Subject: Robot arm for our handling and training cells

We build small handling and training cells for workshops and technical colleges, and sell them through dealers. We want our own robot for them: a six-axis arm on a floor pedestal, with a two-finger air gripper. We expect 300 a year.

The flange must carry 12 kg, with the centre of mass up to 70 mm ahead of it and 50 mm off its axis. The wrist centre must reach 1,415 mm from the swivel axis. We need 180°/s on the three main axes, 360°/s on the wrist axes, ±150° of swivel and ±0.1 mm repeatability. The gripper handles steel parts of up to 1 kg, opens by 15 mm, and must not drop a part when air or power fails.

The cells see dust and splashes, so IP54. Arm and pedestal together may weigh 260 kg, on a foot of 750 mm square at most.

The tool face is ISO 9409-1-40-4-M6. Some dealers have their own stands, so the arm must also unbolt and fit four M16 screws on a 260 mm square. Our controller supplies 200 V three-phase, 1.5 kW on average, through two cables with size 10B connectors. Shop air is 4 to 6 bar. Customers add cameras and sensors, so bring 15 signal wires and air to the upper arm.

Dealers do the service. The arm must still know its position after a week unplugged, and a dealer must be able to restore any axis's zero with hand tools.

Works cost should stay under €15,000 without the controller. We machine and assemble ourselves, and have regular suppliers for forgings, mouldings, springs, sheet metal, castings in several metals, electronics, welding, gears, heat treatment and extrusions.

---

**What 12 kg asks of the axes**

1. **Load cases.** At full stretch the load hangs 614 + 646 + 100 + 70 = 1,430 mm from the shoulder: 12 × 9.81 × 1.43 = 168 N m. With the links' own weight I estimate 430 N m. At the wrist the lever is √(170² + 50²) = 177 mm, so axes 4 and 5 hold 21 N m. Axis 6 holds 12 × 9.81 × 0.05 = 5.9 N m.

2. **Reach.** The shoulder stands 155 mm ahead of the swivel axis, the lower arm is 614 mm long, and the forearm runs 640 mm at an offset of 90 mm: 155 + 614 + √(640² + 90²) = 1,415 mm.

**Getting cables past a turning neck**

3. **Axis 1 is hollow.** A motor in line with the reducer is simplest, but it fills the centre. The harness would then wrap round a neck of 106 mm radius and need 315 mm of slack for 170° each way. So the 850 W motor stands beside the axis and drives a hollow cycloidal reducer through 25 and 81 teeth: 36.57 × 81/25 = 118.5:1. The harness is tied on the axis at two points 310 mm apart, and twists 170/0.31 = 548° a metre. The encoder cable is chosen for 690°.

4. **Spur gears sit ahead of the reducer**, which divides their play. At the centre gear 0.15 mm of play on 60.75 mm radius, divided by 36.57, is 0.1 mm at full reach, or ±0.05 mm.

**One-sided shoulder and elbow**

5. **The lower arm hangs on one side of the turret.** A fork would need a second cheek and bearing, though the reducer's main bearings already carry the tilt. The motor lies on the axis, on the other side. The arm leans inward as it rises, so the forearm runs on the centre plane.

6. **Torque.** The 1.5 kW motor gives 4.9 × 137 × 0.8 = 537 N m; the shoulder reducer is rated at 500, against 430 needed. The elbow uses the swivel's motor size at 121:1 and is rated at 245 N m; the payload takes 12 × 9.81 × 0.816 = 96 of it.

7. **Hub screws hold by friction.** Ten M8 on a 98 mm circle give 10 × 24 kN × 0.15 × 49 mm = 1,764 N m against a peak of 1,250. Washers spread the load on the aluminium. Diamond pins only clock the joint.

8. **The harness leaves the turret in a conduit**, because the pinions fill the centres of reducers 2 and 3. It loops into the lower arm and round its head to the elbow.

**A wrist that carries its own motors**

9. **Motors 5 and 6 lie across the wrist housing.** Motors at the elbow would need nested shafts and more bevel gears. Two 650 g motors at about 1.14 m cost the shoulder only 15 N m. Belts drive flat strain wave reducers of 80:1 and 50:1; axis 6 also needs one pair of mitre gears. Ratings are 24 and 11 N m. Axis 4, with a 200 W motor and a hollow 80:1 train, gives 35 N m.

**Holding still and stopping**

10. **Every motor has a spring-closed brake**, so the arm stays up without power and can pause without holding current.

11. **Axes 1 to 3 have sleeved steel stops.** At peak torque the shoulder post takes 1,250/0.105 = 11.9 kN, 9 mm above its seat: 266 MPa in a 16 mm post of tempered 42CrMo4.

**Housings within the cost**

12. **Sand castings.** Six servos and six reducers take much of the €15,000. Dies for so many large housings are hard to recover at 300 a year, and milling hollow links from solid wastes metal and hours. Base and turret are grey iron, since their weight lies near the swivel axis. The five links beyond the shoulder are A356-T6, to spare axes 2 and 3.

13. **The pedestal is a welded pyramid** of 5 mm walls between thick plates. A casting this size would need a large pattern for a simple shape. At 1,700 N m, the tilt that reducer 1's bearings are rated for, the worst of four anchors on a 600 mm square takes 1,700/0.849 = 2.0 kN.

**A gripper that keeps its part**

14. **A spring closes the jaws and air opens them.** A double-acting cylinder would let go when air fails. One tube is enough. At a friction of 0.1, two fingers at 120 N hold 24 N.

**Service by dealers**

15. A 4 mm pin through both links sets each axis's zero. Two lithium cells feed the encoders through separate diodes, so one can be changed at a time. Grease rooms have an inlet and an outlet. Seventeen user wires and an air line end on the elbow housing.

**Making**

- Base, turret: cored iron castings, milled.
- Aluminium links, motor covers and belt covers: A356 sand castings, machined at their seats.
- Roll cover, pulleys, gripper plate, cheeks and fingers: 6061-T6, turned, milled or cut from plate.
- Pinions: 16MnCr5, turned, hobbed, hardened and ground. Larger gears: tempered 42CrMo4.
- Shafts, trunnion, liner, flange: turned C45, ground where bearings or seals run.
- Pedestal, plates, brackets: laser-cut steel; the pedestal's top is faced after welding.
- Conduit holders and clamps: moulded PA6. Gaskets: NBR sheet.
- Bought: servos, reducers, belts, mitre gears, bearings, seals, connectors, valves, gripper.

**Assembly**

1. Weld, paint and anchor the pedestal.
2. Join turret, reducer 1 and base upside down; add cable tube and floor plate; bolt them to the pedestal.
3. Fit motor 1, drive 2 and the lower arm.
4. Build the elbow housing with drive 3 and reducer 4, and hang it on the arm.
5. Fit forearm and roll cover, and thread the wrist harness.
6. Build the wrist on the bench and join it to the forearm.
7. Pull in and tie the arm harness; plug the wrist motors outside their cheeks, then fit them.
8. Fit motor 4, close the covers, fit gripper and air, grease, and set the zeros.

**Check**

- 12 kg at the given offset: the drive ratings suffice to hold it. To be tested in motion. Unlimited starts of axis 1 would stress the lower arm's root by an estimated ±53 MPa against about 60 allowed, and a margin of 60/53 = 1.13 is too thin for a casting. So the buyer's controller must hold axis 1 to 75% of that acceleration, in starts and stops alike, which has yet to be agreed: 53 × 0.75 = 40 MPa, a margin of 1.5. Reaching 180°/s then takes a third longer. The first castings need an endurance run.
- Reach: met, 1,415 mm.
- Speeds: to be tested. They ask 137 × 30 = 4,110 rpm of motor 2 and 80 × 60 = 4,800 of motors 4 and 5, above their rated speed of about 3,000. Motors 1 and 3 run above it too, at about 3,600. The torque that all five have left there must be checked against the load on their makers' curves first.
- Swivel: met, ±170°.
- Repeatability: to be tested.
- Gripper: opening met, 18 mm. Holding 1 kg in motion, and through an air or power failure: to be tested. By friction it holds about 2.4 kg at rest, so 12 kg needs another tool.
- IP54: to be tested.
- Mass: to be tested; the pedestal's steel alone comes to about 61 + 18 + 33 = 112 kg. Foot: met, 650 mm.
- Tool face: met, four M6 on a 40 mm circle, with a 25 mm pilot and a 6 mm pin hole. 260 mm pattern: met, four 18 mm holes for M16. 200 V: met, all six servos are wound for it.
- Two 10B cables: met. The encoder socket has 42 − 36 = 6 poles to spare, and two of them carry the wrist valve's 24 V. The main air valve on the pedestal is worked by hand, because an electric one would need a lead of its own out of the base, through a gland. The gripper doesn't depend on it: without 24 V the wrist valve vents, and the spring closes the jaws.
- 4 to 6 bar: to be tested at 4 bar. The gripper needs 4, and the regulator, valves and tube take some only while air flows, so all of it arrives once the jaws stand. On the 32 mm bore that is 804 mm² × 0.4 N/mm² = 322 N, against 2 × 120 = 240 N from the closed spring. Friction and the spring's rise on opening must stay within the 82 N between.
- 1.5 kW average: to be tested; 3.7 kW is installed.
- Signal wires and air: met, 17 wires and a G3/8 port.
- Position after a week unplugged: to be tested. Zero with hand tools: met.
- Cost: not costed. Sand castings, shared motor sizes and one pulley for four shafts serve it.

Missed, and not accepted: the stops bear peak torque, not a runaway at full speed. At full stretch and 180°/s, the 12 kg alone carry 12/2 × (1.585 × π)² = 149 J. If the 3 mm sleeve on the swivel's pin had to take that, it would need 149/0.003 = 50 kN, against 5.4 kN at peak torque. The stops' travel, posts, sleeves and lugs must be sized and tested to catch 12 kg at full speed, which may cost some swivel.

Weak spots, still open: the air tube through axis 1 twists more than is usual, and the gripper's loop bends tightly. Both are wear parts, but their life must be known before release. If it is too short, the tube needs a rotary joint and the loop a wider bend.

The model below doesn't have these stronger stops yet, and that too holds up its release.

design.py (build123d, millimetres) builds the pieces and their assembly, and ends with product, the parts list, where each made piece names the folder of its shop programs. Its other words: bodies: what moves as one, the first standing still; joins: how the copies of a body hold; joints: a tree, each at 0 in the pose drawn; stops: copies that meet at the end of a range; couples: gears, screws, belts and cables; order: each copy with the way it comes from, and how far; show: about six seconds of the product at work; stands: false if it is held, hung or bolted down; mounted: what a wall, door or bench holds; yearly: how many are made in a year; spec: the ratings, loads, sizes and flows of such a product; drives: what moves each axis; tools: tool points with their payload; harnesses: wires and cables with their ends, holds and runs, cut to length. Part 1 of 5:

FILE: design.py
"""Six-axis industrial arm, 12 kg, 1415 mm, on a welded pedestal, with a pneumatic gripper.

Each link has its own frame: x forward, y to the robot's left and z up, with the lower arm
upright and the forearm level. Round pieces lie along their own z.
"""

from bisect import bisect
from collections import defaultdict
from functools import cache
from itertools import accumulate
from itertools import count as count_from
from math import acos, atan2, copysign, cos, degrees, hypot, pi, radians, sin, sqrt, tan
from typing import NamedTuple

from build123d import *


# ---------------------------------------------------------------- axes and pose
PEDESTAL_H = 560
SHOULDER_X, SHOULDER_Z = 155, 450
ARM_LENGTH, ELBOW_OFFSET, FOREARM_LENGTH, FLANGE_X = 614, 90, 640, 100
POSE = {"swivel": 2, "shoulder": -24, "elbow": 60, "roll": 0, "bend": 72, "flange": 0}
RANGES = {"swivel": (-170, 170), "shoulder": (-90, 155), "elbow": (-150, 85),
          "roll": (-180, 180), "bend": (-135, 135), "flange": (-360, 360)}

PITCH = {3: 0.5, 4: 0.7, 5: 0.8, 6: 1, 8: 1.25, 10: 1.5, 16: 2}
CLEARANCE = {3: 3.4, 4: 4.5, 5: 5.5, 6: 6.6, 8: 9, 10: 11, 16: 18}
CAP_HEAD = {3: 5.5, 4: 7, 5: 8.5, 6: 10, 8: 13, 10: 16, 16: 24}
HEX_KEY = {3: 2.5, 4: 3, 5: 4, 6: 5, 8: 6, 10: 8, 16: 14}
STOCK, DRAFT = 3, 1.5  # on sand castings; the foundry delivers the five aluminium links in temper T6
LEAD_IN, PLAY = 0.5, 0.04  # a spigot is PLAY under its seat
RING_FIT = 0.01  # a pressed bearing ring is this tight: N7 in a housing, m5 on a shaft
ZERO_PIN = 4  # with an axis at 0, a pin of this size slides through reamed holes of both its links
STANDING = (Align.CENTER, Align.CENTER, Align.MIN)


# ---------------------------------------------------------------- sketches
def facing(way, x=0, y=0, z=0):
    """The plane of a face through (x, y, z) that looks this way."""
    normal = [int(way[0] + "1") * (way[1] == k) for k in "XYZ"]
    return Plane((x, y, z), x_dir=(0, normal[0], 0) if way[1] == "X" else (1, 0, 0), z_dir=normal)


def up(z=0):
    return facing("+Z", z=z)


def down(z=0):
    return facing("-Z", z=z)


def ring(count, pcd, start=0):
    """Places on a bolt circle."""
    return on_circle(pcd, *(start + 360 * k / count for k in range(count)))


def on_circle(pcd, *angles):
    return [(pcd / 2 * cos(radians(a)), pcd / 2 * sin(radians(a))) for a in angles]


def corners(width, height, x=0, y=0):
    return [(x + i * width / 2, y + j * height / 2) for i, j in ((1, 1), (-1, 1), (-1, -1), (1, -1))]


def rounded(x0, x1, y0, y1, r):
    """The corner circles of a rounded rectangle."""
    return [(x1 - r, y1 - r, r), (x0 + r, y1 - r, r), (x0 + r, y0 + r, r), (x1 - r, y0 + r, r)]


def inset(circles, by):
    return [(x, y, r - by) for x, y, r in circles]


def arcs_round(circles):
    """Start, middle and end of each arc of a band laid anticlockwise round circles (x, y, r); r < 0 is a hollow."""
    leaving = [atan2(v - y, u - x) - acos((r - s) / hypot(u - x, v - y))
               for (x, y, r), (u, v, s) in zip(circles, [*circles[1:], circles[0]])]
    arcs = []
    for k, (x, y, r) in enumerate(circles):
        sweep = (leaving[k] - leaving[k - 1]) % copysign(2 * pi, r)
        arcs.append([(x + r * cos(leaving[k] - t * sweep), y + r * sin(leaving[k] - t * sweep)) for t in (1, 0.5, 0)])
    return arcs


def outline(circles, plane=Plane.XY):
    """A sketch of tangent lines and arcs round these circles."""
    with BuildSketch(plane) as sketch:
        if len(circles) == 1:
            with Locations(circles[0][:2]):
                Circle(circles[0][2])
        else:
            arcs = arcs_round(circles)
            with BuildLine():
                for k, arc in enumerate(arcs):
                    Line(arcs[k - 1][2], arc[0])
                    ThreePointArc(*arc)
            make_face()
    return sketch.sketch


def polygon(points, plane=Plane.XY):
    """A sketch through (x, y); a third number chamfers that corner, or rounds it if negative."""
    with BuildSketch(plane) as sketch:
        with BuildLine():
            Polyline(*(p[:2] for p in points), close=True)
        make_face()
        for x, y, edge in (p for p in points if len(p) == 3):
            corner = sketch.vertices().sort_by_distance((x, y, 0))[0]
            chamfer(corner, edge) if edge > 0 else fillet(corner, -edge)
    return sketch.sketch


def turned(points, plane=Plane.XY, mode=Mode.ADD):
    """Revolves a half section (r, z) about the plane's normal."""
    revolve(polygon(points, Plane(plane.origin, plane.x_dir, -plane.y_dir)), Axis(plane.origin, plane.z_dir), mode=mode)


def band(bore, outside, z0, z1, edge=0.3):
    """The half section of a plain ring."""
    return [(bore / 2, z0, edge), (outside / 2, z0, edge), (outside / 2, z1, edge), (bore / 2, z1, edge)]


def mound(circles, plane, height, edge=0, draft=DRAFT):
    """A drafted extrusion with a rounded top edge: what one half of a mould forms."""
    with BuildPart() as body:
        if len(circles) == 1:
            x, y, r = circles[0]
            turned([(0, 0), (r, 0), (r - height * tan(radians(draft)), height), (0, height)], Plane(plane.location * Pos(x, y)))
        else:
            extrude(outline(circles, plane), height, taper=draft)
        if edge:
            fillet(body.faces().sort_by(Axis(plane.origin, plane.z_dir))[-1].edges(), edge)
    return body.part


def flank(module, teeth, shift, thinning):
    """(radius, half angle of the tooth) at five heights of an involute flank of 20 degrees."""
    pitch, pressure = module * teeth / 2, radians(20)
    base, root, tip = pitch * cos(pressure), pitch + module * (shift - 1.25), pitch + module * (shift + 1)
    half = (module * (pi / 2 + 2 * shift * tan(pressure)) - thinning) / (2 * pitch) + tan(pressure) - pressure
    start = max(base, root + 0.25 * module)
    radii = [root, *(start + (tip - start) * t for t in (0, 0.25, 0.6, 1))]
    return [(r, half - tan(a) + a) for r in radii for a in [acos(min(base / r, 1))]]


def gear(module, teeth, shift=0, z=0):
    """The sketch of a spur gear, with a tooth on +x."""
    side = flank(module, teeth, shift, BACKLASH * module)
    at = lambda k, hand: [(r * cos(2 * pi * k / teeth + hand * a), r * sin(2 * pi * k / teeth + hand * a)) for r, a in side]
    edges = []
    for k in range(teeth):
        rising, falling = at(k, -1), at(k, 1)
        edges += [Edge.make_spline([Vector(p) for p in rising]), Edge.make_line(rising[-1], falling[-1]),
                  Edge.make_spline([Vector(p) for p in falling[::-1]]), Edge.make_line(falling[0], at(k + 1, -1)[0])]
    with BuildSketch(up(z)) as sketch:
        make_face(edges)
    return sketch.sketch


BACKLASH = 0.05  # of the module, off each gear


# ---------------------------------------------------------------- flowing bodies
def section(z, x0, x1, y0, y1, rear, front):
    """A full, rounded section at height z, widest on the parting x = 0 and drafted from it."""
    y, half, edges = (y0 + y1) / 2, (y1 - y0) / 2, []
    for reach, power in ((x1, front), (x0, rear)):
        lean = tan(radians(DRAFT)) * abs(reach)
        turns = [k * pi / 400 for k in range(401)]
        rise = [sin(t) ** (2 / power) if 0 < k < 400 else 0 for k, t in enumerate(turns)]
        fine = [Vector(reach * r, y + (half - lean * r) * copysign(abs(cos(t)) ** (2 / power), cos(t)), z) for t, r in zip(turns, rise)]
        run = [0, *accumulate((b - a).length for a, b in zip(fine, fine[1:]))]
        spots = [(bisect(run, run[-1] * k / 16) - 1, run[-1] * k / 16) for k in range(1, 16)]
        points = [fine[0], *(fine[i] + (fine[i + 1] - fine[i]) * ((s - run[i]) / (run[i + 1] - run[i])) for i, s in spots), fine[-1]]
        ways = [Vector(way * reach, -lean, 0).normalized() * (run[-1] / 16) for way in (1, -1)]
        edges.append(Edge.make_spline(points, ways, parameters=list(range(17)), scale=False))
    return Wire(edges)


def flowing(rows, fullness, wall=0):
    """A smooth body through rows (z, x0, x1, y0, y1), or the room that leaves this wall in it."""
    return Solid.make_loft([section(z, x0 + wall, x1 - wall, y0 + wall, y1 - wall, *fullness) for z, x0, x1, y0, y1 in rows])


# ---------------------------------------------------------------- machined features
class Cut(NamedTuple):
    """One machined feature. Its plane lies on the finished face and looks out of the metal."""
    kind: str  # face, pocket, keyway, bore, seat (H7), spot, drill, ream or tap
    at: Plane
    d: float = 0
    depth: float = 0
    spots: list = ((0, 0),)
    rise: float = 0  # metal above the plane that goes too
    cored: float = 0  # the opening that is there already
    circles: list = ()
    pitch: float = 0
    through: bool = False
    lead: float = 0  # the chamfer at a seat's mouth


def face(at, circles, rise=2 * STOCK):
    return Cut("face", at, circles=circles, rise=rise)


def pocket(at, circles, depth=0, rise=0):
    return Cut("pocket", at, depth=depth, circles=circles, rise=rise)


def bore(at, d, depth=0, cored=0, rise=0):
    return Cut("bore", at, d, depth, cored=cored, rise=rise)


def seat(at, d, depth, cored=0, through=False, lead=LEAD_IN):
    return Cut("seat", at, d, depth, cored=cored, through=through, lead=lead)


def spot(at, d, spots=((0, 0),), rise=2 * STOCK):
    return Cut("spot", at, d, spots=spots, rise=rise)


def drilled(at, d, depth, spots=((0, 0),), through=True):
    return Cut("drill", at, d, depth, spots, through=through)


def reamed(at, d, depth, spots=((0, 0),), through=False):
    return Cut("ream", at, d, depth, spots, through=through)


def tapped(at, d, depth, spots=((0, 0),), through=False, pitch=0):
    return Cut("tap", at, d, depth, spots, through=through, pitch=pitch or PITCH[d])


def pilot_hole(cut):
    """Diameter and depth of what is drilled for a tap or reamer."""
    d, beyond = (cut.d - cut.pitch, 3 * cut.pitch) if cut.kind == "tap" else (cut.d - 0.2, 1)
    return round(d + 0.001, 1), cut.depth + (0 if cut.through else beyond)


def machine(cuts):
    """Takes these features out of the part that is being built."""
    for cut in cuts:
        r = cut.d / 2
        with BuildPart(mode=Mode.PRIVATE) as tool:
            if cut.circles:
                extrude(outline(cut.circles, up(-cut.depth)), cut.depth + cut.rise)
            elif cut.kind == "seat":
                turned([(0, -cut.depth), (r, -cut.depth), (r, -cut.lead), (r + cut.lead, 0), (0, 0)])
            elif cut.kind in ("tap", "ream") and not cut.through:
                d, depth = pilot_hole(cut)
                turned([(0, -depth), (d / 2, -depth), (d / 2, -cut.depth), (r, -cut.depth), (r, 0), (0, 0)])
            else:
                turned([(0, -cut.depth), (r, -cut.depth), (r, cut.rise), (0, cut.rise)])
        add([tool.part.moved(cut.at.location * Pos(*place)) for place in cut.spots], mode=Mode.SUBTRACT)


def threads(cuts):
    """The tapped holes among these features, as the parts list gives them."""
    return [{"male": False, "d": cut.d, "pitch": cut.pitch, "from": cut.at.from_local_coords((*place, 0)),
             "to": cut.at.from_local_coords((*place, -cut.depth))} for cut in cuts if cut.kind == "tap" for place in cut.spots]


# ================================================================ sizes
# ---------------------------------------------------------------- bought drives
class Servo(NamedTuple):
    name: str
    frame: float
    lengths: tuple  # stator, brake, encoder
    flange: float
    pilot: float
    spots: list
    screw: int
    shaft_d: float
    shaft_l: float
    key: float
    end_screw: int
    plug: str
    grams: tuple  # stator, rotor, brake, encoder


class Cycloid(NamedTuple):
    name: str
    flange_d: float
    flange_t: float
    body_d: float
    back: float  # the pilot's length
    face: float  # the output face, from the mounting face
    output_d: float
    case_pcd: float
    case_screw: int
    output_spots: list
    dowel_r: float
    module: float
    crank_teeth: int
    crank_d: float
    motor_gap: float  # the motor's face, behind the mounting face
    grams: tuple  # case, carrier, crank


SERVO_L = Servo("AC servo 1.5 kW 200 V, 4.9 N m, 100 frame, with 24 V brake and absolute encoder", 100, (108, 32, 25), 10, 95,
                ring(4, 115, 45), 6, 19, 40, 6, 5, "Mini-Fit 2x5", (3500, 1300, 1000, 200))
SERVO_M = Servo("AC servo 850 W 200 V, 2.7 N m, 80 frame, oil-tight shaft, with 24 V brake and absolute encoder", 80, (96, 30, 24), 8, 70,
                ring(4, 90, 45), 6, 16, 35, 5, 4, "Mini-Fit 2x5", (2000, 750, 600, 150))
SERVO_S = Servo("AC servo 200 W 200 V, 0.64 N m, 60 frame, oil-tight shaft, with 24 V brake and absolute encoder", 60, (60, 26, 20), 7, 50,
                ring(4, 70, 45), 5, 14, 28, 5, 4, "Micro-Fit 2x3", (700, 250, 350, 100))
SERVO_XS = Servo("AC servo 150 W 200 V, 0.48 N m, 40 frame, short build for robot wrists, with 24 V brake and absolute encoder", 40, (52, 18, 16), 5, 30,
                 ring(2, 46, 45), 4, 8, 26, 3, 3, "Micro-Fit 2x3", (340, 110, 150, 50))
SERVO_PILOT_H, SERVO_SEAT = 3, 3.5
SOCKETS = {"Mini-Fit 2x5": (22.6, 10, 9.5), "Micro-Fit 2x3": (10.3, 7.3, 6.5), "Nano-Fit 2x4": (11.4, 6.9, 6.5)}  # wide, high, deep
ENCODER_PLUG, SOCKET_WALL = "Nano-Fit 2x4", 1.5
FACE_CORD, FACE_GROOVE = 1.5, (2, 1.15)  # an O-ring round a pilot, under its flange; groove: wide, deep

CYCLOID_L = Cycloid("two-stage cycloidal reducer, size 50, 500 N m, 137:1, 40 pins", 169, 18, 144, 27, 38, 128, 157, 6,
                    on_circle(98, *range(50, 131, 20), *range(230, 311, 20)), 34, 1, 51, 16, 46, (3400, 3500, 190))
CYCLOID_M = Cycloid("two-stage cycloidal reducer, size 25, 245 N m, 121:1, 40 pins", 133, 16, 112, 24, 34, 94, 123, 5,
                    on_circle(76, *range(51, 130, 26), *range(231, 310, 26)), 24, 0.8, 45, 12, 42, (1950, 1670, 90))
CYCLOID_PINS, CASE_BOLTS = 40, 16
HUB_WASHER, ARM_DOWEL_DEPTH = (8.4, 16, 1.6), 9  # the washers spread 24 kN a screw over the lower arm's aluminium
SUN_TEETH, SUN_SHIFT, CRANK_FACE = 15, 0.3, 8
PINION_HUB, PINION_SEAL = 30, (30, 42, 7)  # lip seal: shaft, outside, width

# ---------------------------------------------------------------- pedestal
FOOT_W, TOP_W, PLATE_T, WALL_T = 650, 365, 20, 5
TOP_T, TOP_HOLE_D = PLATE_T - 2, 80  # the top is faced after welding
WALL_LOW, WALL_HIGH = 272, 116  # half widths of the pyramid
ANCHORS, BASE_BOLTS, BASE_DOWELS = corners(600, 600), corners(260, 260), [(132, 96), (-132, -96)]
WALL_LEAN = atan2(WALL_LOW - WALL_HIGH, PEDESTAL_H - PLATE_T - TOP_T)
WALL_LIFT = WALL_T * sin(WALL_LEAN)  # a wall stands on its inner edge
WALL_SLANT = (PEDESTAL_H - PLATE_T - TOP_T - WALL_LIFT) / cos(WALL_LEAN)
REGULATOR_AT, MAIN_VALVE_AT, RATING_AT = (-80, 390), (60, 368), (-18, 265)
REGULATOR_SCREWS, MAIN_VALVE_SCREWS, RATING_SCREWS = [(-22, 44), (22, 44)], [(-9, 16), (9, -16)], corners(84, 45)
RATING_W, RATING_H, RATING_T = 94, 55, 1
TOP_FACE = face(up(TOP_T), rounded(-TOP_W / 2 - 3, TOP_W / 2 + 3, -TOP_W / 2 - 3, TOP_W / 2 + 3, 3), PLATE_T - TOP_T)
TOP_CUTS = [tapped(up(TOP_T), 16, TOP_T, BASE_BOLTS, True), reamed(up(TOP_T), 12, TOP_T, BASE_DOWELS, True)]
FRONT_WALL_CUTS = [tapped(facing("+Z", *REGULATOR_AT, WALL_T), 4, WALL_T, REGULATOR_SCREWS, True),
                   tapped(facing("+Z", *MAIN_VALVE_AT, WALL_T), 4, WALL_T, MAIN_VALVE_SCREWS, True),
                   tapped(facing("+Z", *RATING_AT, WALL_T), 3, WALL_T, RATING_SCREWS, True)]

# ---------------------------------------------------------------- end stops of axes 1 to 3
# Axes 2 and 3: a post of tempered steel, pressed deep into one link, wears a polyurethane sleeve; this meets lugs that are cast on the other link
POST_D, POST_SEAT, POST_FIT, POST_LIP = 16, 24, 0.03, 2
BUFFER_D, BUFFER_H = 26, 14
EAR_R, EAR_T = 16, 32  # what holds the posts
OVERRUN, SWIVEL_OVERRUN = 2.5, 1  # degrees from the end of the range to the stop
# Axis 1: a low dog at the foot of the turret's neck meets a sleeved pin on the base. All three stops bear their drive's peak torque
PIN_D, PIN_SEAT, PIN_LIP_D, SWIVEL_BUFFER_D, SWIVEL_BUFFER_H = 16, 26, 18, 22, 19
STOP_R1, PIN_Z = 123, 195
DOG_HALF = STOP_R1 * sin(radians(180 - RANGES["swivel"][1] - SWIVEL_OVERRUN)) - SWIVEL_BUFFER_D / 2
# Radius, half width, underside and top of the dog; its root flares round the sleeve
DOG_ROWS = [(97, 26, 201, 222), (104, 21, 201, 220), (110, 14.5, 201, 217), (116, 9.5, 201, 215), (122, DOG_HALF, 201, 214), (128, 7, 202, 212)]

# ---------------------------------------------------------------- base and axis 1
BASE_W, BASE_FOOT_T, BASE_R, BASE_H, BASE_WALL = 300, 22, 142, 197, 12
WELL_R, WELL_Z, DECK_UNDER_Z = 102, 161, 140  # the well that reducer 1 stands in
WELL_SEAL = (190, 210, 10)  # shuts the well, and runs on the reducer's flange
CARRIER_Z, CARRIER_D, CARRIER_BOLTS, CARRIER_DOWEL = 157, 140, ring(8, 108, 22.5), [(54, 0)]
SWIVEL_Z, SWIVEL_FLANGE, SWIVEL_PILOT, SWIVEL_BOLTS = 200, (190, 20), (160, 18), ring(12, 175, 15)
SWIVEL_RATIO, SWIVEL_MODULE, SWIVEL_TEETH = 36.57, 1.5, (25, 81)
SLEEVE_BORE, SLEEVE_D, SLEEVE_TOP, SLEEVE_SCREWS = 54, 104, 232, ring(6, 94)  # the reducer's input sleeve
GEAR_Z, GEAR_FACE = 230, 14
GEAR_BEARING, GEAR_BEARING_Z = (65, 85, 10), 251
TUBE_D, TUBE_BORE, TUBE_SCREWS = 50, 45, ring(3, 64)
# The fixed cable tube is the grease room's inner wall: the turret's lip seal runs on its top, and its foot has an O-ring
TUBE_SEAL, TUBE_SEAL_Z = (TUBE_D, 72, 8), GEAR_BEARING_Z + GEAR_BEARING[2] + 1
FLOOR_D, FLOOR_Z, FLOOR_SCREWS, SHEET_T = 256, 7, ring(6, 240, 30), 4
BOX_X, BOX_Y, BOX_Z, BOX_W, BOX_H, BOX_RIM = -165, 14, 98, 184, 164, 14  # the connector box
BOX_FACE = facing("-X", BOX_X, BOX_Y, BOX_Z)
BOX_WINDOW = rounded(BOX_RIM - BOX_W / 2, BOX_W / 2 - BOX_RIM, BOX_RIM - BOX_H / 2, BOX_H / 2 - BOX_RIM, 8)
BOX_SCREWS = [*corners(BOX_W - 16, BOX_H - BOX_RIM), *on_circle(BOX_H - BOX_RIM, 90, -90)]
STRAP_ON_PLATE, STRAP_ON_BASE = (32, -75), (-24, -90)  # the ends of the earth strap
STOP_SEAT = facing("+Z", -STOP_R1, 0, PIN_Z)
STOP_BOSS, STOP_BOSS_Z = rounded(-STOP_R1 - 19, -90, -15, 15, 12), PIN_Z - PIN_SEAT - 8
SWIVEL_ZERO = [(116, 0)]  # through the dog into the deck
# A rib on the far side carries the grease's way to the underside of reducer 1, and the well's drain
SWIVEL_INLET, WELL_DRAIN, GREASE_RISER = facing("+Y", 0, BASE_R - 5, 149), facing("+Y", -24, BASE_R - 4, WELL_Z + 1), [(0, 54)]
BASE_RIB, DRAIN_L = rounded(-38, 14, 46, BASE_R, 6), 58  # the drain starts from a sump in the well's floor
DECK_HOLE = facing("+Z", 28, -122, BASE_H - 1)  # for a tube clip; a screw closes it
GREASE_PLUG = dict(d=10, pitch=1)


def grease_port(at, depth, d=6, rise=2 * STOCK):
    return [spot(at, 18, rise=rise), tapped(at, depth=9, **GREASE_PLUG), drilled(at.offset(-10), d, depth - 10)]


def sealed_seat(at, d, depth, cored=0, through=False):
    """A pilot's seat, with the groove for an O-ring round its mouth."""
    wide, deep = FACE_GROOVE
    return [bore(at, d + 2 * wide, deep, cored), seat(at.offset(-deep), d, depth - deep, cored, through)]


BASE_CUTS = [
    face(down(), rounded(-175, 155, -155, 155, 5)),
    bore(down(), FLOOR_D, FLOOR_Z, cored=220),
    tapped(down(FLOOR_Z), 4, 9, FLOOR_SCREWS),
    drilled(up(BASE_FOOT_T - 2), CLEARANCE[16], BASE_FOOT_T - 2 + STOCK, BASE_BOLTS),
    reamed(down(), 12, BASE_FOOT_T, [(x, -y) for x, y in BASE_DOWELS], True),
    bore(down(DECK_UNDER_Z), 138, cored=42, rise=4),
    drilled(up(CARRIER_Z), CLEARANCE[10], CARRIER_Z - DECK_UNDER_Z, CARRIER_BOLTS),
    tapped(down(DECK_UNDER_Z), 4, 9, TUBE_SCREWS),
    bore(down(DECK_UNDER_Z), TUBE_D + 2 * FACE_GROOVE[0], FACE_GROOVE[1], cored=42),
    *grease_port(SWIVEL_INLET, 87, 8), drilled(up(CARRIER_Z), 6, CARRIER_Z - SWIVEL_INLET.origin.Z, GREASE_RISER),
    drilled(WELL_DRAIN, 8, DRAIN_L), spot(up(WELL_Z - 4), 12, [tuple(WELL_DRAIN.offset(-DRAIN_L).origin)[:2]], 8),
    seat(up(BASE_H), *WELL_SEAL[1:], cored=2 * WELL_R - 4),
    bore(up(WELL_Z), CARRIER_D + 16, cored=42, rise=4),
    seat(up(WELL_Z), CARRIER_D, WELL_Z - CARRIER_Z, cored=42),
    seat(up(CARRIER_Z), TUBE_D, CARRIER_Z - DECK_UNDER_Z, cored=42, through=True),
    reamed(up(CARRIER_Z), 8, 10, CARRIER_DOWEL),
    spot(up(BASE_FOOT_T - 2), 32, BASE_BOLTS),
    spot(STOP_SEAT, SWIVEL_BUFFER_D + 2), reamed(STOP_SEAT, PIN_D, PIN_SEAT), reamed(up(BASE_H), ZERO_PIN, 7, SWIVEL_ZERO),
    spot(DECK_HOLE, 11), tapped(DECK_HOLE, 5, 7.5),
    pocket(BOX_FACE, rounded(-BOX_W / 2 - 12, BOX_W / 2 + 12, -BOX_Z - 8, BOX_H / 2 + 12, 11), rise=2 * STOCK), tapped(BOX_FACE, 5, 10, [*BOX_SCREWS, STRAP_ON_BASE])]

# The connector plate, seen from behind; the sockets are size 10B
MAIN_SOCKETS, MAIN_SOCKET_SCREWS, MAIN_SOCKET_W, LEVER_W = [(58, -8), (-4, -8)], corners(32, 83), 43, 57
USER_SOCKET_AT, USER_SOCKET_SCREWS, AIR_INLET_AT = (58, 56), corners(22, 22), (-16, 53)
# The earth bar lies along the lower edge with its clamping screws outward, so a straight driver reaches them while the plate is held off
EARTH_BAR_AT, EARTH_BAR, EARTH_BAR_SCREWS, EARTH_WAYS, EARTH_PITCH = (27, -58), (86, 9, 9), [(38, 0), (-38, 0)], 10, 6.5
BATTERY_COVER_AT, BATTERY_COVER_SCREWS, BATTERY_WINDOW = (-58, 0), [(0, 61), (0, -61)], (35, 111)
HOLDER_AT, HOLDER_SCREWS, CELL_D, CELL_L = (0, -24), [(0, 14), (0, -14)], 14.5, 50.5
BOARD_AT, BOARD_W, BOARD_H, BOARD_T, BOARD_SCREWS, STANDOFF_L = (0, 31), 32, 46, 1.6, [(0, 18.5), (0, -18.5)], 8
GASKET_T, GASKET_GAP, LUG_T = 1, 0.85, 0.8

# Two brackets tie the harness on axis 1 itself, 310 apart, and it twists over all that length
BRACKET_T, BRACKET_W, BRACKET_FOOT, BRACKET_SCREWS = 3, 26, 24, [(-6, -17), (6, -17)]
TIE_OFF, TIE_MARGIN, FLAG_L = 12, 13, 54
BASE_BRACKET, TURRET_BRACKET = facing("+Z", 0, -TIE_OFF, FLOOR_Z), Plane((-TIE_OFF, -FLAG_L, 274), x_dir=(0, -1, 0))
BASE_TIES, TURRET_TIES = [(0, 53)], [(-FLAG_L, 96), (0, 72)]  # x and z on the upright

# ---------------------------------------------------------------- turret and axis 2
NECK_R, BARREL_R, TURRET_NEAR, TURRET_FAR, TURRET_WALL = 106, 97, 107, 62, 9
TURRET_DECK_Z, TURRET_TOP_Z, MOTOR_1_Z = 360, 551, 274
MOTOR_1_X = -SWIVEL_MODULE * sum(SWIVEL_TEETH) / 2
TURRET_SIDE = [(-130, 286, 22), (56, 304, 42), (180, 388, 40), (SHOULDER_X, SHOULDER_Z, BARREL_R), (52, 371, -8), (-138, 349, 14)]
TURRET_ROOM = [(-130, 289, 12), (56, 308, 32), (178, 390, 31), (SHOULDER_X, SHOULDER_Z, 86), (170, 468, 70), (150, 452, 80), (52, 369, -20), (-136, 342, 7)]
TURRET_BROW = [(245, 473, 12), (176, 474, 80), (100, 516, 38), (69, 473, 12)]
SPIGOT_R = 91  # of the barrel's end, which carries reducer 2
SHOULDER_FACE = facing("-Y", SHOULDER_X, -122, SHOULDER_Z)
MOTOR_2_FACE = facing("+Y", SHOULDER_X, SHOULDER_FACE.origin.Y + CYCLOID_L.motor_gap, SHOULDER_Z)
BARREL_END, BARREL_SCREWS = facing("+Y", SHOULDER_X, 66, SHOULDER_Z), ring(6, 170)
MOTOR_1_FACE = facing("+Z", MOTOR_1_X, 0, MOTOR_1_Z)
DECK, HOOD_SCREWS = facing("+Z", -52, -22, TURRET_DECK_Z), [(x, y) for x in (-72, -4, 64) for y in (-75, 75)]
LID, LID_T, LID_SCREWS = facing("+Z", 140, -28, TURRET_TOP_Z), 3, corners(80, 68)
TURRET_GLAND, GLAND_THREAD = facing("-Y", 20, -TURRET_NEAR - 2, 308), 36
STOP_R2, BUFFER_ANGLE_2 = 105, 154  # from straight up, forward
SHOULDER_BUFFER = facing("-Y", SHOULDER_X + STOP_R2 * sin(radians(BUFFER_ANGLE_2)), -TURRET_NEAR,
                         SHOULDER_Z + STOP_R2 * cos(radians(BUFFER_ANGLE_2)))
SHOULDER_ZERO = (-62, 84)  # x and z from the axis
SHIPPING_HOLE = facing("-Y", 90, -TURRET_NEAR - 2, 326)  # a screw closes it once the shipping bracket is off
SIDE_HOLE = facing("-Y", -27, -TURRET_NEAR - 2, 284)  # for a tube clip; a screw closes it
# Cast beads stiffen the side of the rear box: one under its deck, and one from each screw's boss to the gland's
TURRET_BEADS = [[(-126, 322, 8), (-44, 326, 12)], [(-27, 284, 10), (8, 302, 12)], [(34, 312, 16), (90, 326, 14)]]
SWIVEL_OUTLET = facing("-Y", 0, -NECK_R - 4, 238)
SHOULDER_OUTLET = facing("+Z", SHOULDER_X, SHOULDER_FACE.origin.Y + CYCLOID_L.back - 0.5, TURRET_TOP_Z - 3)  # for used grease


def drive_seats(mount, motor_face, reducer, motor):
    """What a housing needs for a cycloidal reducer on one side of a wall and its motor on the other."""
    cavity = reducer.back + 3
    return [bore(mount, reducer.flange_d + 36, cored=reducer.body_d - 8, rise=4),
            seat(mount, reducer.body_d, cavity, cored=28),
            tapped(mount, reducer.case_screw, 2.5 * reducer.case_screw, ring(CASE_BOLTS, reducer.case_pcd)),
            bore(motor_face, 1.4 * motor.frame, cored=28, rise=4),
            seat(motor_face, motor.pilot, SERVO_SEAT, cored=28),
            seat(motor_face.offset(-SERVO_SEAT), PINION_SEAL[1], PINION_SEAL[2], cored=28),
            bore(mount.offset(-cavity), PINION_HUB + 6, reducer.motor_gap - cavity - 9, cored=28),
            tapped(motor_face, motor.screw, 10, motor.spots)]


def post_seat(at):
    return [spot(at, BUFFER_D + 2), seat(at, POST_D, POST_SEAT)]


def gland_port(at):
    return [bore(at, 56, rise=6), tapped(at, GLAND_THREAD, 14, through=True, pitch=1.5)]


TURRET_CUTS = [
    bore(down(SWIVEL_Z), 2 * NECK_R + 24, cored=150, rise=6),
    seat(down(SWIVEL_Z), SWIVEL_PILOT[0], SWIVEL_PILOT[1] + 2, cored=130),
    tapped(down(SWIVEL_Z), 8, 17, SWIVEL_BOLTS),
    bore(down(GEAR_BEARING_Z), 104, cored=60, rise=4),
    seat(down(GEAR_BEARING_Z), GEAR_BEARING[1], GEAR_BEARING[2], cored=60),  # the outer ring slides in
    bore(down(GEAR_BEARING_Z + GEAR_BEARING[2]), 80, 1, cored=60),
    seat(down(TUBE_SEAL_Z), *TUBE_SEAL[1:], cored=60),
    pocket(DECK, rounded(-120, 94, -105, 105, 12), rise=4), tapped(DECK, 4, 8, HOOD_SCREWS),
    pocket(up(MOTOR_1_Z), rounded(-124, 34, -43, 43, 11), rise=4),
    pocket(up(MOTOR_1_Z), rounded(-42, 8, -74, -20, 11), rise=4),
    bore(up(MOTOR_1_Z), 68, 5, cored=60),
    *sealed_seat(MOTOR_1_FACE, SERVO_M.pilot, SERVO_SEAT), bore(MOTOR_1_FACE.offset(-SERVO_SEAT), 44, 44.5),
    tapped(MOTOR_1_FACE, SERVO_M.screw, 10, SERVO_M.spots),
    tapped(TURRET_BRACKET, 4, 8, BRACKET_SCREWS),
    pocket(LID, rounded(-75, 75, -86, 98, 12), rise=4), pocket(LID, rounded(-33, 33, -27, 27, 11), 26), tapped(LID, 4, 8, LID_SCREWS),
    *drive_seats(SHOULDER_FACE, MOTOR_2_FACE, CYCLOID_L, SERVO_L),
    bore(BARREL_END, 196, cored=150, rise=4), tapped(BARREL_END, 5, 8, BARREL_SCREWS),
    *gland_port(TURRET_GLAND),
    *post_seat(SHOULDER_BUFFER), spot(SHIPPING_HOLE, 18), tapped(SHIPPING_HOLE, 6, TURRET_WALL + 3, through=True),
    spot(SIDE_HOLE, 11), tapped(SIDE_HOLE, 5, 7.5),
    reamed(down(SWIVEL_Z), ZERO_PIN, 17, SWIVEL_ZERO, True),
    reamed(facing("-Y", SHOULDER_X, -TURRET_NEAR - 1, SHOULDER_Z), ZERO_PIN, 10, [SHOULDER_ZERO]),
    *grease_port(SWIVEL_OUTLET, 48), *grease_port(SHOULDER_OUTLET, 28)]

# ---------------------------------------------------------------- lower arm
ARM_ROWS = [(0, -93, 93, -197, -128), (68, -115, 66, -200, -128), (136, -129, 44, -205, -128), (204, -132, 33, -210, -126),
            (273, -126, 25, -211, -119), (341, -113, 21, -207, -110), (409, -100, 24, -198, -101), (477, -89, 36, -185, -91),
            (546, -83, 60, -163, -84), (614, -83, 83, -132, -80)]
ARM_FULLNESS, ARM_WALL = (6, 3.5), 9
ARM_CORE_FULLNESS = (8, 3.9)  # the core is fuller than the skin, so the wall stays even round the corners
HUB_R, HUB_OUT, HUB_IN, HUB_WEB = 96, -199, -126, -176
HEAD_R, HEAD_OUT, HEAD_IN, HEAD_WEB = 86, -134, -62, -105
HUB_SCOOP = [(0, 0, HUB_R - 9), (-64, 168, 34), (-60, 70, 34)]
HEAD_SCOOP = [(0, ARM_LENGTH, HEAD_R - 9), (-30, 528, 32)]
HUB_WALL = [(0, 0, HUB_R - 2), (46, 160, 10), (6, 126, -30)]  # it runs into the arm's front wall in a wide fillet
HEAD_WALL = [(0, ARM_LENGTH, HEAD_R - 4)]
HUB_RIBS, HUB_PAD = (-150, -120, -90, -60, -30, 0), rounded(-52, 52, -28, 28, 12)
HUB_FACE = facing("+Y", 0, SHOULDER_FACE.origin.Y - CYCLOID_L.face, 0)
ELBOW_FACE = facing("-Y", 0, -58, 0)
HEAD_FACE = facing("+Y", 0, ELBOW_FACE.origin.Y - CYCLOID_M.face, ARM_LENGTH)
HUB_PLUG, HEAD_PLUG = facing("-Y", 0, -194, 0), facing("-Y", 0, -116, ARM_LENGTH)
STOP_R3, BUFFER_ANGLE_3 = 100, 96
ELBOW_ZERO = (-66, -60)  # x and z from the axis
# The lugs that the buffers meet, as circles (ahead of the buffer's centre, outward, radius); each rear one stands on an ear
LUG = [(BUFFER_D / 2 + 4, 8, 4), (BUFFER_D / 2 + 4, -8, 4), (58, -18, 8)]
SHOULDER_LUGS = [(0, STOP_R2, BUFFER_ANGLE_2 - limit + hand * OVERRUN, hand) for limit, hand in zip(RANGES["shoulder"], (1, -1))]
ELBOW_LUGS = [(ARM_LENGTH, STOP_R3, BUFFER_ANGLE_3 + limit + hand * OVERRUN, hand) for limit, hand in zip(RANGES["elbow"], (-1, 1))]
SHOULDER_LUG_TOP, ELBOW_LUG_TOP, LUG_H, LUG_EAR_T = -111, -63, 16, 20
CONDUIT_D, HOSE_D, HOLDER_DROP, HOLDER_T, HOLDER_EARS = 27.4, 6, 32, 4, [(-29, 0), (29, 0)]
HOLDER_SEATS = [facing("-Y", -56, -207, 238), facing("-Y", -34, -184, 460)]
HOSE_EYE, HOLDER_FLANGE_T, HOLDER_PLAY, MOULD_DRAFT = (-9, -12), 4, 0.6, 0.6
# Two screws draw a clamp against each holder; the pair squeezes the conduit, and a rib in each lies in one of its corrugations
CLAMP_BORE, CLAMP_GAP, CLAMP_RIB, CLAMP_SCREWS, CLAMP_SCREW_Z = CONDUIT_D - 0.6, 1.2, (1.2, 0.8), [(-18.5, 0), (18.5, 0)], 2
INSERT_D, INSERT_L = 4, 4


def lug_places(z, r, angle, hand):
    """A lug in the side view, with the buffer against it at this radius and angle about the axis at height z."""
    s, c = sin(radians(angle)), cos(radians(angle))
    return [((r + out) * s + hand * ahead * c, z + (r + out) * c - hand * ahead * s, size) for ahead, out, size in LUG[::hand]]


def output_seat(at, reducer, web):
    """What a hub of the lower arm needs to sit on a reducer's output."""
    outer = facing("-Y", 0, web, at.origin.Z)
    return [bore(at.offset(3), reducer.output_d + 16, rise=4), seat(at.offset(3), reducer.output_d, 3), bore(at, 24, 6),
            reamed(at, 8, ARM_DOWEL_DEPTH, [(0, -reducer.dowel_r)]),
            drilled(at, CLEARANCE[8], at.origin.Y - web, reducer.output_spots), spot(outer, HUB_WASHER[1] + 2, reducer.output_spots, 14)]


ARM_CUTS = [
    *output_seat(HUB_FACE, CYCLOID_L, HUB_WEB), *grease_port(HUB_PLUG, 30),
    *output_seat(HEAD_FACE, CYCLOID_M, HEAD_WEB), *grease_port(HEAD_PLUG, 20),
    reamed(facing("+Y", SHOULDER_ZERO[0], SHOULDER_LUG_TOP, SHOULDER_ZERO[1]), ZERO_PIN, 32, through=True),
    reamed(facing("+Y", ELBOW_ZERO[0], ELBOW_LUG_TOP, ARM_LENGTH + ELBOW_ZERO[1]), ZERO_PIN, 10),
    *(cut for at in HOLDER_SEATS for cut in (pocket(at, rounded(-38, 38, -12, 12, 11), rise=10),
                                             pocket(at, rounded(-23, 23, -6, 6, 3.5), 14), tapped(at, 4, 11, HOLDER_EARS, True)))]

# ---------------------------------------------------------------- elbow housing and axis 4
ELBOW_HALF, ELBOW_WALL, ELBOW_REAR, ELBOW_FRONT, NOSE_D, DRUM_R = 56, 7, 70, 170, 134, 77
ELBOW_SIDE = [(0, 0, 74), (128, -44, -52), (124, 66, 26), (124, 92, 26), (60, 92, 26)]  # the neck from the drum to the roll barrel
ELBOW_ROOM = [(46, 10, 26), (107, 48, 16), (107, 98, 16), (93, 98, 16), (57, 71, -20)]
ELBOW_BACK = [(0, 0, 75), (0, -90, 10), (220, -90, 10), (220, 200, 10), (76, 200, 10), (56, 70, -10)]  # all ends at this wall, under the cap
ROLL_BARREL = [(0, ELBOW_OFFSET, 59), (57.5, 145, -20), (29, 154, 7), (-29, 154, 7), (-57.5, 145, -20)]  # its section runs up into the motor box
# Motor 4 lies in a rounded box on top of the barrel, and its end in a cap with a raised back
MOTOR_BOX, MOTOR_BOX_HALF, MOTOR_WAY = rounded(40, 192, 100, 174, 16), 38, rounded(-32, 32, 87, 167.5, 7)
CAP_END, CAP_STEP, CAP_WALL, CAP_FLOOR = -20, 18, 4.5, 82
CAP_RIM = [(40, 142, 10), (27, 164, 14), (0, 165, 14), (-27, 164, 14), (-40, 142, 10), (-40, 90.5, 10), (0, 89, 10), (40, 90.5, 10)]
MOTOR_3_FACE = facing("+Y", 0, ELBOW_FACE.origin.Y + CYCLOID_M.motor_gap, 0)
MOTOR_3_TURN = -45  # its sockets look up the neck
SOCKET_BULGE = -20  # degrees: the cover stands out here, between two screws, and clears the power socket by 4
DRUM_END, DRUM_SCREWS = facing("+Y", 0, 58, 0), ring(6, 140, SOCKET_BULGE + 30)
ROLL_RATIO, ROLL_MODULE, ROLL_TEETH = 50, 1, (35, 56)
ROLL_FACE = facing("+X", ELBOW_FRONT, 0, ELBOW_OFFSET)
ROLL_FLANGE, ROLL_PILOT, ROLL_CASE_SCREWS = (110, 13), (90, 6), ring(12, 101, 15)
ROLL_OUTPUT, FOREARM_PILOT, FOREARM_PCD = (86, 48), 60, 70
ROLL_OUTPUT_SCREWS, FOREARM_DOWEL, WRIST_DOWEL = ring(12, FOREARM_PCD, 15), on_circle(FOREARM_PCD, 180), (4, 12)
ROLL_SHAFT, ROLL_SHAFT_SCREWS = (29, 44, 18), ring(6, 36.5)  # bore, outside, reach
ROLL_COVER_SCREWS, ROLL_COVER_L = ring(6, 123), 88
ROLL_WALL_X, ROLL_WALL_T = ELBOW_FRONT - 44, 15  # motor 4's screws end blind in this wall of the grease room
MOTOR_4_FACE = facing("-X", ROLL_WALL_X, 0, ELBOW_OFFSET + ROLL_MODULE * sum(ROLL_TEETH) / 2)
LINER_FACE, LINER_D, LINER_SEAT = facing("+X", ROLL_WALL_X + 10, 0, ELBOW_OFFSET), 27, 13
CAP_FACE, CAP_SCREWS = facing("-X", ELBOW_REAR), corners(88, 50, 0, 117)
LOAD_PAD, LOAD_PAD_HOLES = facing("+Z", 154, 0, 172), corners(40, 32)
ELBOW_GLAND = facing("-Y", 98, -62, 114)
ELBOW_SOCKET, ELBOW_AIR = facing("+Y", 98, ELBOW_HALF + 2, 58), facing("+Y", 98, ELBOW_HALF + 2, 90)
# The harness is tied to a bracket just inside the gland, ahead of all its branches; this is screwed on from outside
ELBOW_BRACKET, ELBOW_TIES = Plane((ELBOW_GLAND.origin.X, ELBOW_WALL - ELBOW_HALF, 92), x_dir=(-1, 0, 0), z_dir=(0, 1, 0)), [(0, 22)]
ELBOW_BRACKET_FACE = Plane(ELBOW_BRACKET.location * Rot(0, 180, 0)).offset(ELBOW_WALL - 1)
ELBOW_RIB = [(79, 48, 7), (128, 62, 9)]
ELBOW_BUFFER = facing("-Y", STOP_R3 * sin(radians(BUFFER_ANGLE_3)), -58, STOP_R3 * cos(radians(BUFFER_ANGLE_3)))
ELBOW_OUTLET = facing("-X", 3 - DRUM_R, ELBOW_FACE.origin.Y + CYCLOID_M.back - 0.5, 0)  # for used grease
ROLL_INLET, ROLL_OUTLET = facing("+Y", 149, 46, 134), facing("+Y", 149, 55, 60)  # for grease
ELBOW_CUTS = [
    *drive_seats(ELBOW_FACE, Plane(MOTOR_3_FACE.location * Rot(0, 0, MOTOR_3_TURN)), CYCLOID_M, SERVO_M),
    bore(DRUM_END, 160, cored=116, rise=4), tapped(DRUM_END, 4, 9, DRUM_SCREWS),
    bore(ROLL_FACE, NOSE_D + 1.5, cored=80, rise=24), seat(ROLL_FACE, ROLL_PILOT[0], ROLL_PILOT[1] + 1, cored=80),
    tapped(ROLL_FACE, 4, 8.5, ROLL_CASE_SCREWS + ROLL_COVER_SCREWS),
    pocket(CAP_FACE, rounded(-76, 76, DRUM_R + 1, 195, 11), rise=7), tapped(CAP_FACE, 4, 7, CAP_SCREWS),
    pocket(MOTOR_4_FACE, rounded(-31, 31, -31, 31, 6.5), rise=4),
    *sealed_seat(MOTOR_4_FACE, SERVO_S.pilot, 31, cored=40), tapped(MOTOR_4_FACE, SERVO_S.screw, 8.5, SERVO_S.spots),
    bore(LINER_FACE, 31, rise=4), seat(LINER_FACE, LINER_D, LINER_SEAT, through=True),
    spot(LOAD_PAD, 11, LOAD_PAD_HOLES), tapped(LOAD_PAD, 6, 7, LOAD_PAD_HOLES),
    *gland_port(ELBOW_GLAND), *post_seat(ELBOW_BUFFER),
    reamed(facing("-Y", y=-ELBOW_HALF), ZERO_PIN, 18, [ELBOW_ZERO], True), spot(facing("+Y", ELBOW_ZERO[0], 18 - ELBOW_HALF, ELBOW_ZERO[1]), 8, rise=ELBOW_HALF - 18),
    spot(ELBOW_BRACKET_FACE, 9, BRACKET_SCREWS), drilled(ELBOW_BRACKET_FACE, CLEARANCE[4], ELBOW_WALL, BRACKET_SCREWS),
    *grease_port(ELBOW_OUTLET, 20), *grease_port(ROLL_INLET, 32, rise=12), *grease_port(ROLL_OUTLET, 32, rise=12),
    pocket(ELBOW_SOCKET, rounded(-24, 24, -54, 24, 11), rise=4), drilled(ELBOW_SOCKET, 20, 12), tapped(ELBOW_SOCKET, 3, 6, USER_SOCKET_SCREWS),
    tapped(ELBOW_AIR, 16, 12, through=True, pitch=1.5)]

# ---------------------------------------------------------------- forearm and wrist, from the wrist centre
FOREARM_D, FOREARM_BORE, FOREARM_FLANGE, FOREARM_SPIGOT, FOREARM_SCREWS = 58, 44, 80, 56, ring(4, FOREARM_PCD, 30) + ring(4, FOREARM_PCD, 60)
WRIST_R, YOKE_GAP, YOKE_HALF, YOKE_FLOOR, YOKE_REAR = 45, 35.5, 66, 48, -180
BELT_PITCH, BELT_W, PULLEY_TEETH, BELT_LENGTHS = 3, 6, 24, {"far": 354, "near": 267}
MOTOR_X = {side: -(length - PULLEY_TEETH * BELT_PITCH) / 2 for side, length in BELT_LENGTHS.items()}
YOKE_SIDE = [(-20, 0, WRIST_R + 1.5), (-150, 19, 26), (-150, -19, 26)]
YOKE_ROOM = [(-86, 15, 12), (-100, 26, 12), (-150, 19, 19), (-150, -19, 19), (-100, -26, 12), (-86, -15, 12)]
CROTCH = [(70, -70), (70, 70), (-118, 70), (-52, 4, -4), (-52, -4, -4), (-118, -70)]  # clears the wrist's neck at 135 degrees
CHEEKS = {"far": [(0, 0, WRIST_R), (-149, 17, 26), (-149, -17, 26)], "near": [(0, 0, WRIST_R), (MOTOR_X["near"], 0, WRIST_R - 1)]}
CHEEK_WAYS = {"far": ("+Y", 1), "near": ("-Y", -1)}
CHEEK_FACE = {side: facing(way, y=hand * YOKE_HALF) for side, (way, hand) in CHEEK_WAYS.items()}
CHEEK_FLOOR = {side: facing(way, y=hand * YOKE_FLOOR) for side, (way, hand) in CHEEK_WAYS.items()}
CHEEK_SCREWS = {"far": [(40, 0), (-10, 39.5), (-10, -39.5), (-80, 38.5), (-80, -38.5), (-150, 37.5), (-150, -37.5)],
                "near": [*on_circle(79, 50, -50), (-38, 39), (-38, -39), (-100, 38.5), (-100, -38.5), (-136, 0)]}
CHEEK_RIM, MOTOR_PLATE_T, MOTOR_PLATE_SCREWS = 10.5, 4, [(31, 18), (31, -18), (4, -26)]
MOTOR_WINDOW = [(17.5, 16.5), (5, 26.5), (-7.5, 26.5), (-14, 23.5), (-16.5, 16.5), (-16.5, -16.5), (17.5, -16.5)]  # passes a motor with its plugs on
WAVE_D, WAVE_PILOT, WAVE_SCREWS, WAVE_FLANGE_T = 62, 48, ring(8, 55, 22.5), 5  # reducer 6 and the trunnion
BEND_D, BEND_PILOT, BEND_SCREWS = 70, 56, ring(12, 63, 15)  # reducer 5
BEND_RATIO, BEND_OUTPUT_D, BEND_OUTPUT_L, BEND_OUTPUT_SCREWS, BEND_DOWEL = 80, 46, 9, ring(8, 34), [(-9, 0)]
CHEEK_SEATS = {"far": (BEND_PILOT, BEND_SCREWS), "near": (WAVE_PILOT, WAVE_SCREWS)}
FLANGE_RATIO, FLANGE_OUTPUT_D, FLANGE_HOLES, HAND_DOWEL = 50, 30, ring(8, 18), (3, 8)
FLANGE_DOWEL, FLANGE_OUTPUT_SCREWS = FLANGE_HOLES[:1], FLANGE_HOLES[1:]
BEND_ZERO, FLANGE_ZERO = [(39.5, 0)], [(-20, 0)]
YOKE_END = facing("-X", YOKE_REAR)
# The gripper's valve lies on the upper slope of the crotch; it is flat in the middle, where the tool flange passes over it
VALVE_SEAT, VALVE_SCREWS, VALVE_LEAD = Plane((-88, 0, 40), x_dir=(1, 0, -1), z_dir=(1, 0, 1)), [(2, -15), (2, 2)], (-1, 20.5)

YOKE_CUTS = [
    bore(YOKE_END, FOREARM_FLANGE + 10, cored=46, rise=6), seat(YOKE_END, FOREARM_SPIGOT, 4, cored=46), tapped(YOKE_END, 4, 7.5, FOREARM_SCREWS),
    reamed(YOKE_END, WRIST_DOWEL[0], WRIST_DOWEL[1] / 2, [(-x, y) for x, y in FOREARM_DOWEL]),
    reamed(CHEEK_FACE["near"], ZERO_PIN, YOKE_HALF - YOKE_GAP, BEND_ZERO, True),
    tapped(VALVE_SEAT, 3, 8, VALVE_SCREWS, True), drilled(VALVE_SEAT, 8, 9, [VALVE_LEAD]),
    *(cut for side, floor in CHEEK_FLOOR.items() for x in [MOTOR_X[side]] for cut in (
        face(CHEEK_FACE[side], rounded(-180, 50, -50, 50, 5)),
        pocket(CHEEK_FACE[side], inset(CHEEKS[side], CHEEK_RIM), YOKE_HALF - YOKE_FLOOR),
        pocket(floor, [(x + u, v, 5.5) for u, v in MOTOR_WINDOW], 8),
        seat(floor, CHEEK_SEATS[side][0], YOKE_FLOOR - YOKE_GAP, through=True),
        tapped(floor, 3, 8, CHEEK_SEATS[side][1]), *(tapped(floor, 4, 8, [(x + u, v)], x + u < YOKE_ROOM[0][0]) for u, v in MOTOR_PLATE_SCREWS),
        tapped(CHEEK_FACE[side], 4, 9, CHEEK_SCREWS[side]))),
    bore(CHEEK_FACE["far"], BEND_D + 0.6, YOKE_HALF - YOKE_FLOOR, cored=BEND_D - 8)]

BODY_HALF, BODY_WEB, SNOUT_X = 33, 15, 58
BEND_BEARING, SHAFT_BEARING = (35, 47, 7), (8, 16, 5)
MITRE_MODULE, MITRE_TEETH, MITRE_BACK, MITRE_SCREW_Z = 1, 20, 20, 16.5
SHAFT_SEAT = (27, 53)  # where the two bearings of a mitre shaft begin and end
# A lip seal shuts each running opening of the mitre gears' room: cross shaft, flange shaft and trunnion
MITRE_SEAL, SNOUT_SEAL, TRUNNION_SEAL = (10, 19, 4), (10, 14, 3), (40, BEND_BEARING[1], 4)
SNOUT_SEAL_X, BEND_BEARING_IN = SHAFT_SEAT[0] - SNOUT_SEAL[2] - 0.5, TRUNNION_SEAL[2] + 1
SNOUT_FLOOR, SNOUT_RETAINER_D, SNOUT_RETAINER_SCREWS = facing("+X", SHAFT_SEAT[1]), 34, ring(3, 25)
MITRE_INLET, MITRE_OUTLET = facing("-Z", z=4 - WRIST_R), facing("-X", 4 - WRIST_R)
BODY_FAR, BODY_NEAR, SNOUT = facing("+Y", y=BODY_HALF), facing("-Y", y=-BODY_HALF), facing("+X", SNOUT_X)
BODY_CUTS = [
    face(BODY_FAR, rounded(-48, 48, -48, 48, 5)), seat(BODY_FAR, BEND_OUTPUT_D, BEND_OUTPUT_L),
    drilled(BODY_FAR.offset(-BEND_OUTPUT_L), CLEARANCE[4], BODY_WEB - BEND_OUTPUT_L, BEND_OUTPUT_SCREWS),
    reamed(BODY_FAR.offset(-BEND_OUTPUT_L), WRIST_DOWEL[0], BODY_WEB - BEND_OUTPUT_L + STOCK, BEND_DOWEL, True),
    reamed(BODY_NEAR, ZERO_PIN, 8, BEND_ZERO), *grease_port(MITRE_INLET, 21), *grease_port(MITRE_OUTLET, 21),
    face(BODY_NEAR, rounded(-48, 48, -48, 48, 5)), bore(BODY_NEAR, 44, 2 * BODY_HALF - BODY_WEB, cored=36),
    seat(BODY_NEAR, BEND_BEARING[1] - RING_FIT, BEND_BEARING_IN + BEND_BEARING[2], cored=44),
    face(SNOUT, rounded(-34, 34, -34, 34, 5)), seat(SNOUT, WAVE_PILOT, SNOUT_X - SHAFT_SEAT[1]), tapped(SNOUT, 3, 8, WAVE_SCREWS),
    drilled(SNOUT_FLOOR, 12, 34), seat(SNOUT_FLOOR, SHAFT_BEARING[1], SHAFT_SEAT[1] - SHAFT_SEAT[0], cored=12), tapped(SNOUT_FLOOR, 3, 8, SNOUT_RETAINER_SCREWS),
    seat(facing("+X", SHAFT_SEAT[0]), SNOUT_SEAL[1], SHAFT_SEAT[0] - SNOUT_SEAL_X, cored=12, lead=0.2)]


# ---------------------------------------------------------------- cast covers
class Cover(NamedTuple):
    flange: list
    cup: list
    height: float
    draft: float
    edge: float
    screw: int
    spots: list


COVER_WALL, COVER_FLANGE_T, COVER_STOCK = 4, 4, 2
COVERS = {
    "hood": Cover(rounded(-92, 92, -82, 82, 14), rounded(-88, 90, -70, 70, 22), 84, 2, 16, 4, HOOD_SCREWS),
    "shoulder": Cover([(0, 0, 93)], [(0, 0, 78)], 32, 8, 8, 5, BARREL_SCREWS),
    "elbow": Cover([(0, 0, 76)], [(0, 0, 64), (*on_circle(76, SOCKET_BULGE)[0], 30)], 86, 2, 10, 4, DRUM_SCREWS),
    "far": Cover(CHEEKS["far"], [(0, 0, 27), (MOTOR_X["far"], 0, 27)], 18, 18, 6, 4, CHEEK_SCREWS["far"]),
    "near": Cover(CHEEKS["near"], [(0, 0, 27), (MOTOR_X["near"], 0, 27)], 18, 18, 6, 4, CHEEK_SCREWS["near"])}

CAP_CUTS = [face(facing("+X", ELBOW_REAR), rounded(-53, 53, 76, 182, 3)), drilled(facing("+X", ELBOW_REAR), CLEARANCE[4], COVER_FLANGE_T + STOCK, CAP_SCREWS),
            spot(CAP_FACE.offset(COVER_FLANGE_T), CAP_HEAD[4] + 1.5, CAP_SCREWS, 4)]


def cover_cuts(kind):
    cover = COVERS[kind]
    xs, ys = ([c[k] + hand * c[2] for c in cover.flange for hand in (-1, 1)] for k in (0, 1))
    return [face(down(), rounded(min(xs) - 3, max(xs) + 3, -max(ys) - 3, 3 - min(ys), 3), COVER_STOCK + 1),
            spot(up(COVER_FLANGE_T), CAP_HEAD[cover.screw] + 1.5, cover.spots, 4),
            drilled(down(), CLEARANCE[cover.screw], COVER_FLANGE_T, [(x, -y) for x, y in cover.spots])]


# ---------------------------------------------------------------- tool flange and gripper
TOOL_D, TOOL_PILOT, TOOL_T, TOOL_SCREWS, TOOL_PIN = 50, 25, 15, ring(4, 40, 45), [(20, 0)]  # ISO 9409-1-40-4-M6
TOOL_PILOT_DEPTH = 6  # free for a tool's spigot
TOOL_FLOOR = -TOOL_PILOT_DEPTH - 3.5  # the heads of the flange's own screws lie below that depth
ADAPTER_T, STEM_D, COLLAR_D, COLLAR_Z, STEM_TOP = 6, 20, 28, 18, 34
STEM_SCREWS, STEM_DOWEL = ring(4, 18, 45), [(11, 0)]
GRIPPER_W, GRIPPER_T, GRIPPER_Z, GRIPPER_L, GRIPPER_SCREWS = 60, 40, 44, 80, corners(48, 30)
RAIL_W, RAIL_T, JAW_X, JAW_STROKE, JAW_SCREWS = 132, 10, 21, 9, [(0, 21), (0, 32)]
FINGER_T, JAW_T = 20, 5
FINGER = [(-11, 14, -2), (16, 14, -2), (16, 50, -8), (35, 82, -8), (35, 174, -4), (4, 174, -2), (4, 163, -2), (19, 157, -4),
          (19, 148, -4), (-2, 130, -6), (-5, 76, -8), (-11, 58, -8)]
# A cheek on each face of the gripper guards the jaws' guide, and runs on over the roots of the fingers
GRIPPER_CHEEK = [(-31, 33, -1), (31, 33, -1), (31, 136, -6), (0, 168, -14), (-31, 136, -6)]
GRIPPER_CHEEK_T, GRIPPER_CHEEK_SCREWS = 3, corners(34, 56, 0, GRIPPER_Z + 36)


# ================================================================ made pieces
# ---------------------------------------------------------------- castings
NEAR, FAR = facing("-Y"), Plane((0, 0, 0), x_dir=(-1, 0, 0), z_dir=(0, 1, 0))


def both_halves(circles, near, far, edge):
    """A side view (x, z), drawn out to both sides of the parting y = 0."""
    with BuildPart() as body:
        if near:
            add(mound(circles, NEAR, near, edge))
        if far:
            add(mound([(-x, z, r) for x, z, r in reversed(circles)], FAR, far, edge))
    return body.part


def boss(at, d, length, proud=STOCK):
    """A round boss that lies in the parting, with a cone of stock on its end."""
    turned([(0, -length), (d / 2, -length), (d / 2, proud - 1), (0, proud - 1 + d / 2 * tan(radians(2 * DRAFT)))], at)


def blend(r):
    """Fillets the corners between what was added last and the rest."""
    fillet(edges(Select.NEW), r)


def cored(at, d, depth, proud=8):
    """A round passage of a core, through the face at this plane."""
    extrude(outline([(0, 0, d / 2)], at.offset(-depth)), depth + proud)


@cache
def base_outside():
    with BuildPart() as body:
        add(mound(rounded(-BASE_W / 2, BASE_W / 2, -BASE_W / 2, BASE_W / 2, 20), up(-STOCK), BASE_FOOT_T + STOCK, 2))
        turned([(0, 10), (BASE_R + 6, 10), (BASE_R + 6, BASE_FOOT_T - 1), (BASE_R, BASE_FOOT_T + 2, -6), (BASE_R - 4, BASE_H, -5), (0, BASE_H)])
        add(mound(rounded(BOX_X - 6, -74, BOX_Y - BOX_W / 2 - 5, BOX_Y + BOX_W / 2 + 5, 8), up(-STOCK), 188, 4, 1.1))
        blend(2)
    return body.part


@cache
def base_room():
    inner, ceiling, under = BASE_R - BASE_WALL, BASE_H - 14, DECK_UNDER_Z - STOCK
    with BuildPart() as room:
        extrude(outline(BOX_WINDOW, BOX_FACE.offset(-85)), 95)
        extrude(outline([(0, 0, WELL_R + 16)]), BASE_H, mode=Mode.SUBTRACT)
        turned([(0, -8), (111, -8), (111, BASE_FOOT_T, -4), (inner, BASE_FOOT_T, -8), (inner - 3, ceiling, -5), (WELL_R + 11, ceiling, -5),
                (WELL_R + 10, under + 5, -12), (70, under + 5), (62, under), (21, under), (21, WELL_Z + 8), (0, WELL_Z + 8)])
        for circles, z in ((STOP_BOSS, STOP_BOSS_Z), (BASE_RIB, under + 1)):
            extrude(outline(circles, up(z)), BASE_H - z, mode=Mode.SUBTRACT)
    return room.part


@cache
def base_well():
    with BuildPart() as well:
        turned([(0, WELL_Z + STOCK), (74, WELL_Z + STOCK), (82, WELL_Z - 2), (WELL_R - 1, WELL_Z - 2, -5), (WELL_R + 1, BASE_H + 5), (0, BASE_H + 5)])
    return well.part


def make_base():
    with BuildPart() as base:
        add(base_outside())
        add(base_well(), mode=Mode.SUBTRACT)
        add(base_room(), mode=Mode.SUBTRACT)
        machine(BASE_CUTS)
    return base.part


def side_view(at, r):
    """The circle of a boss round this face, as the side view has it."""
    return at.origin.X, at.origin.Z, r


ELBOW_EAR = [side_view(ELBOW_BUFFER, EAR_R), (66, -4, 26)]
ELBOW_EAR_BACK = NEAR.offset(2 - ELBOW_BUFFER.origin.Y - EAR_T)
BLISTER_L = 96  # the boss of the shoulder's post runs out into the turret's belly
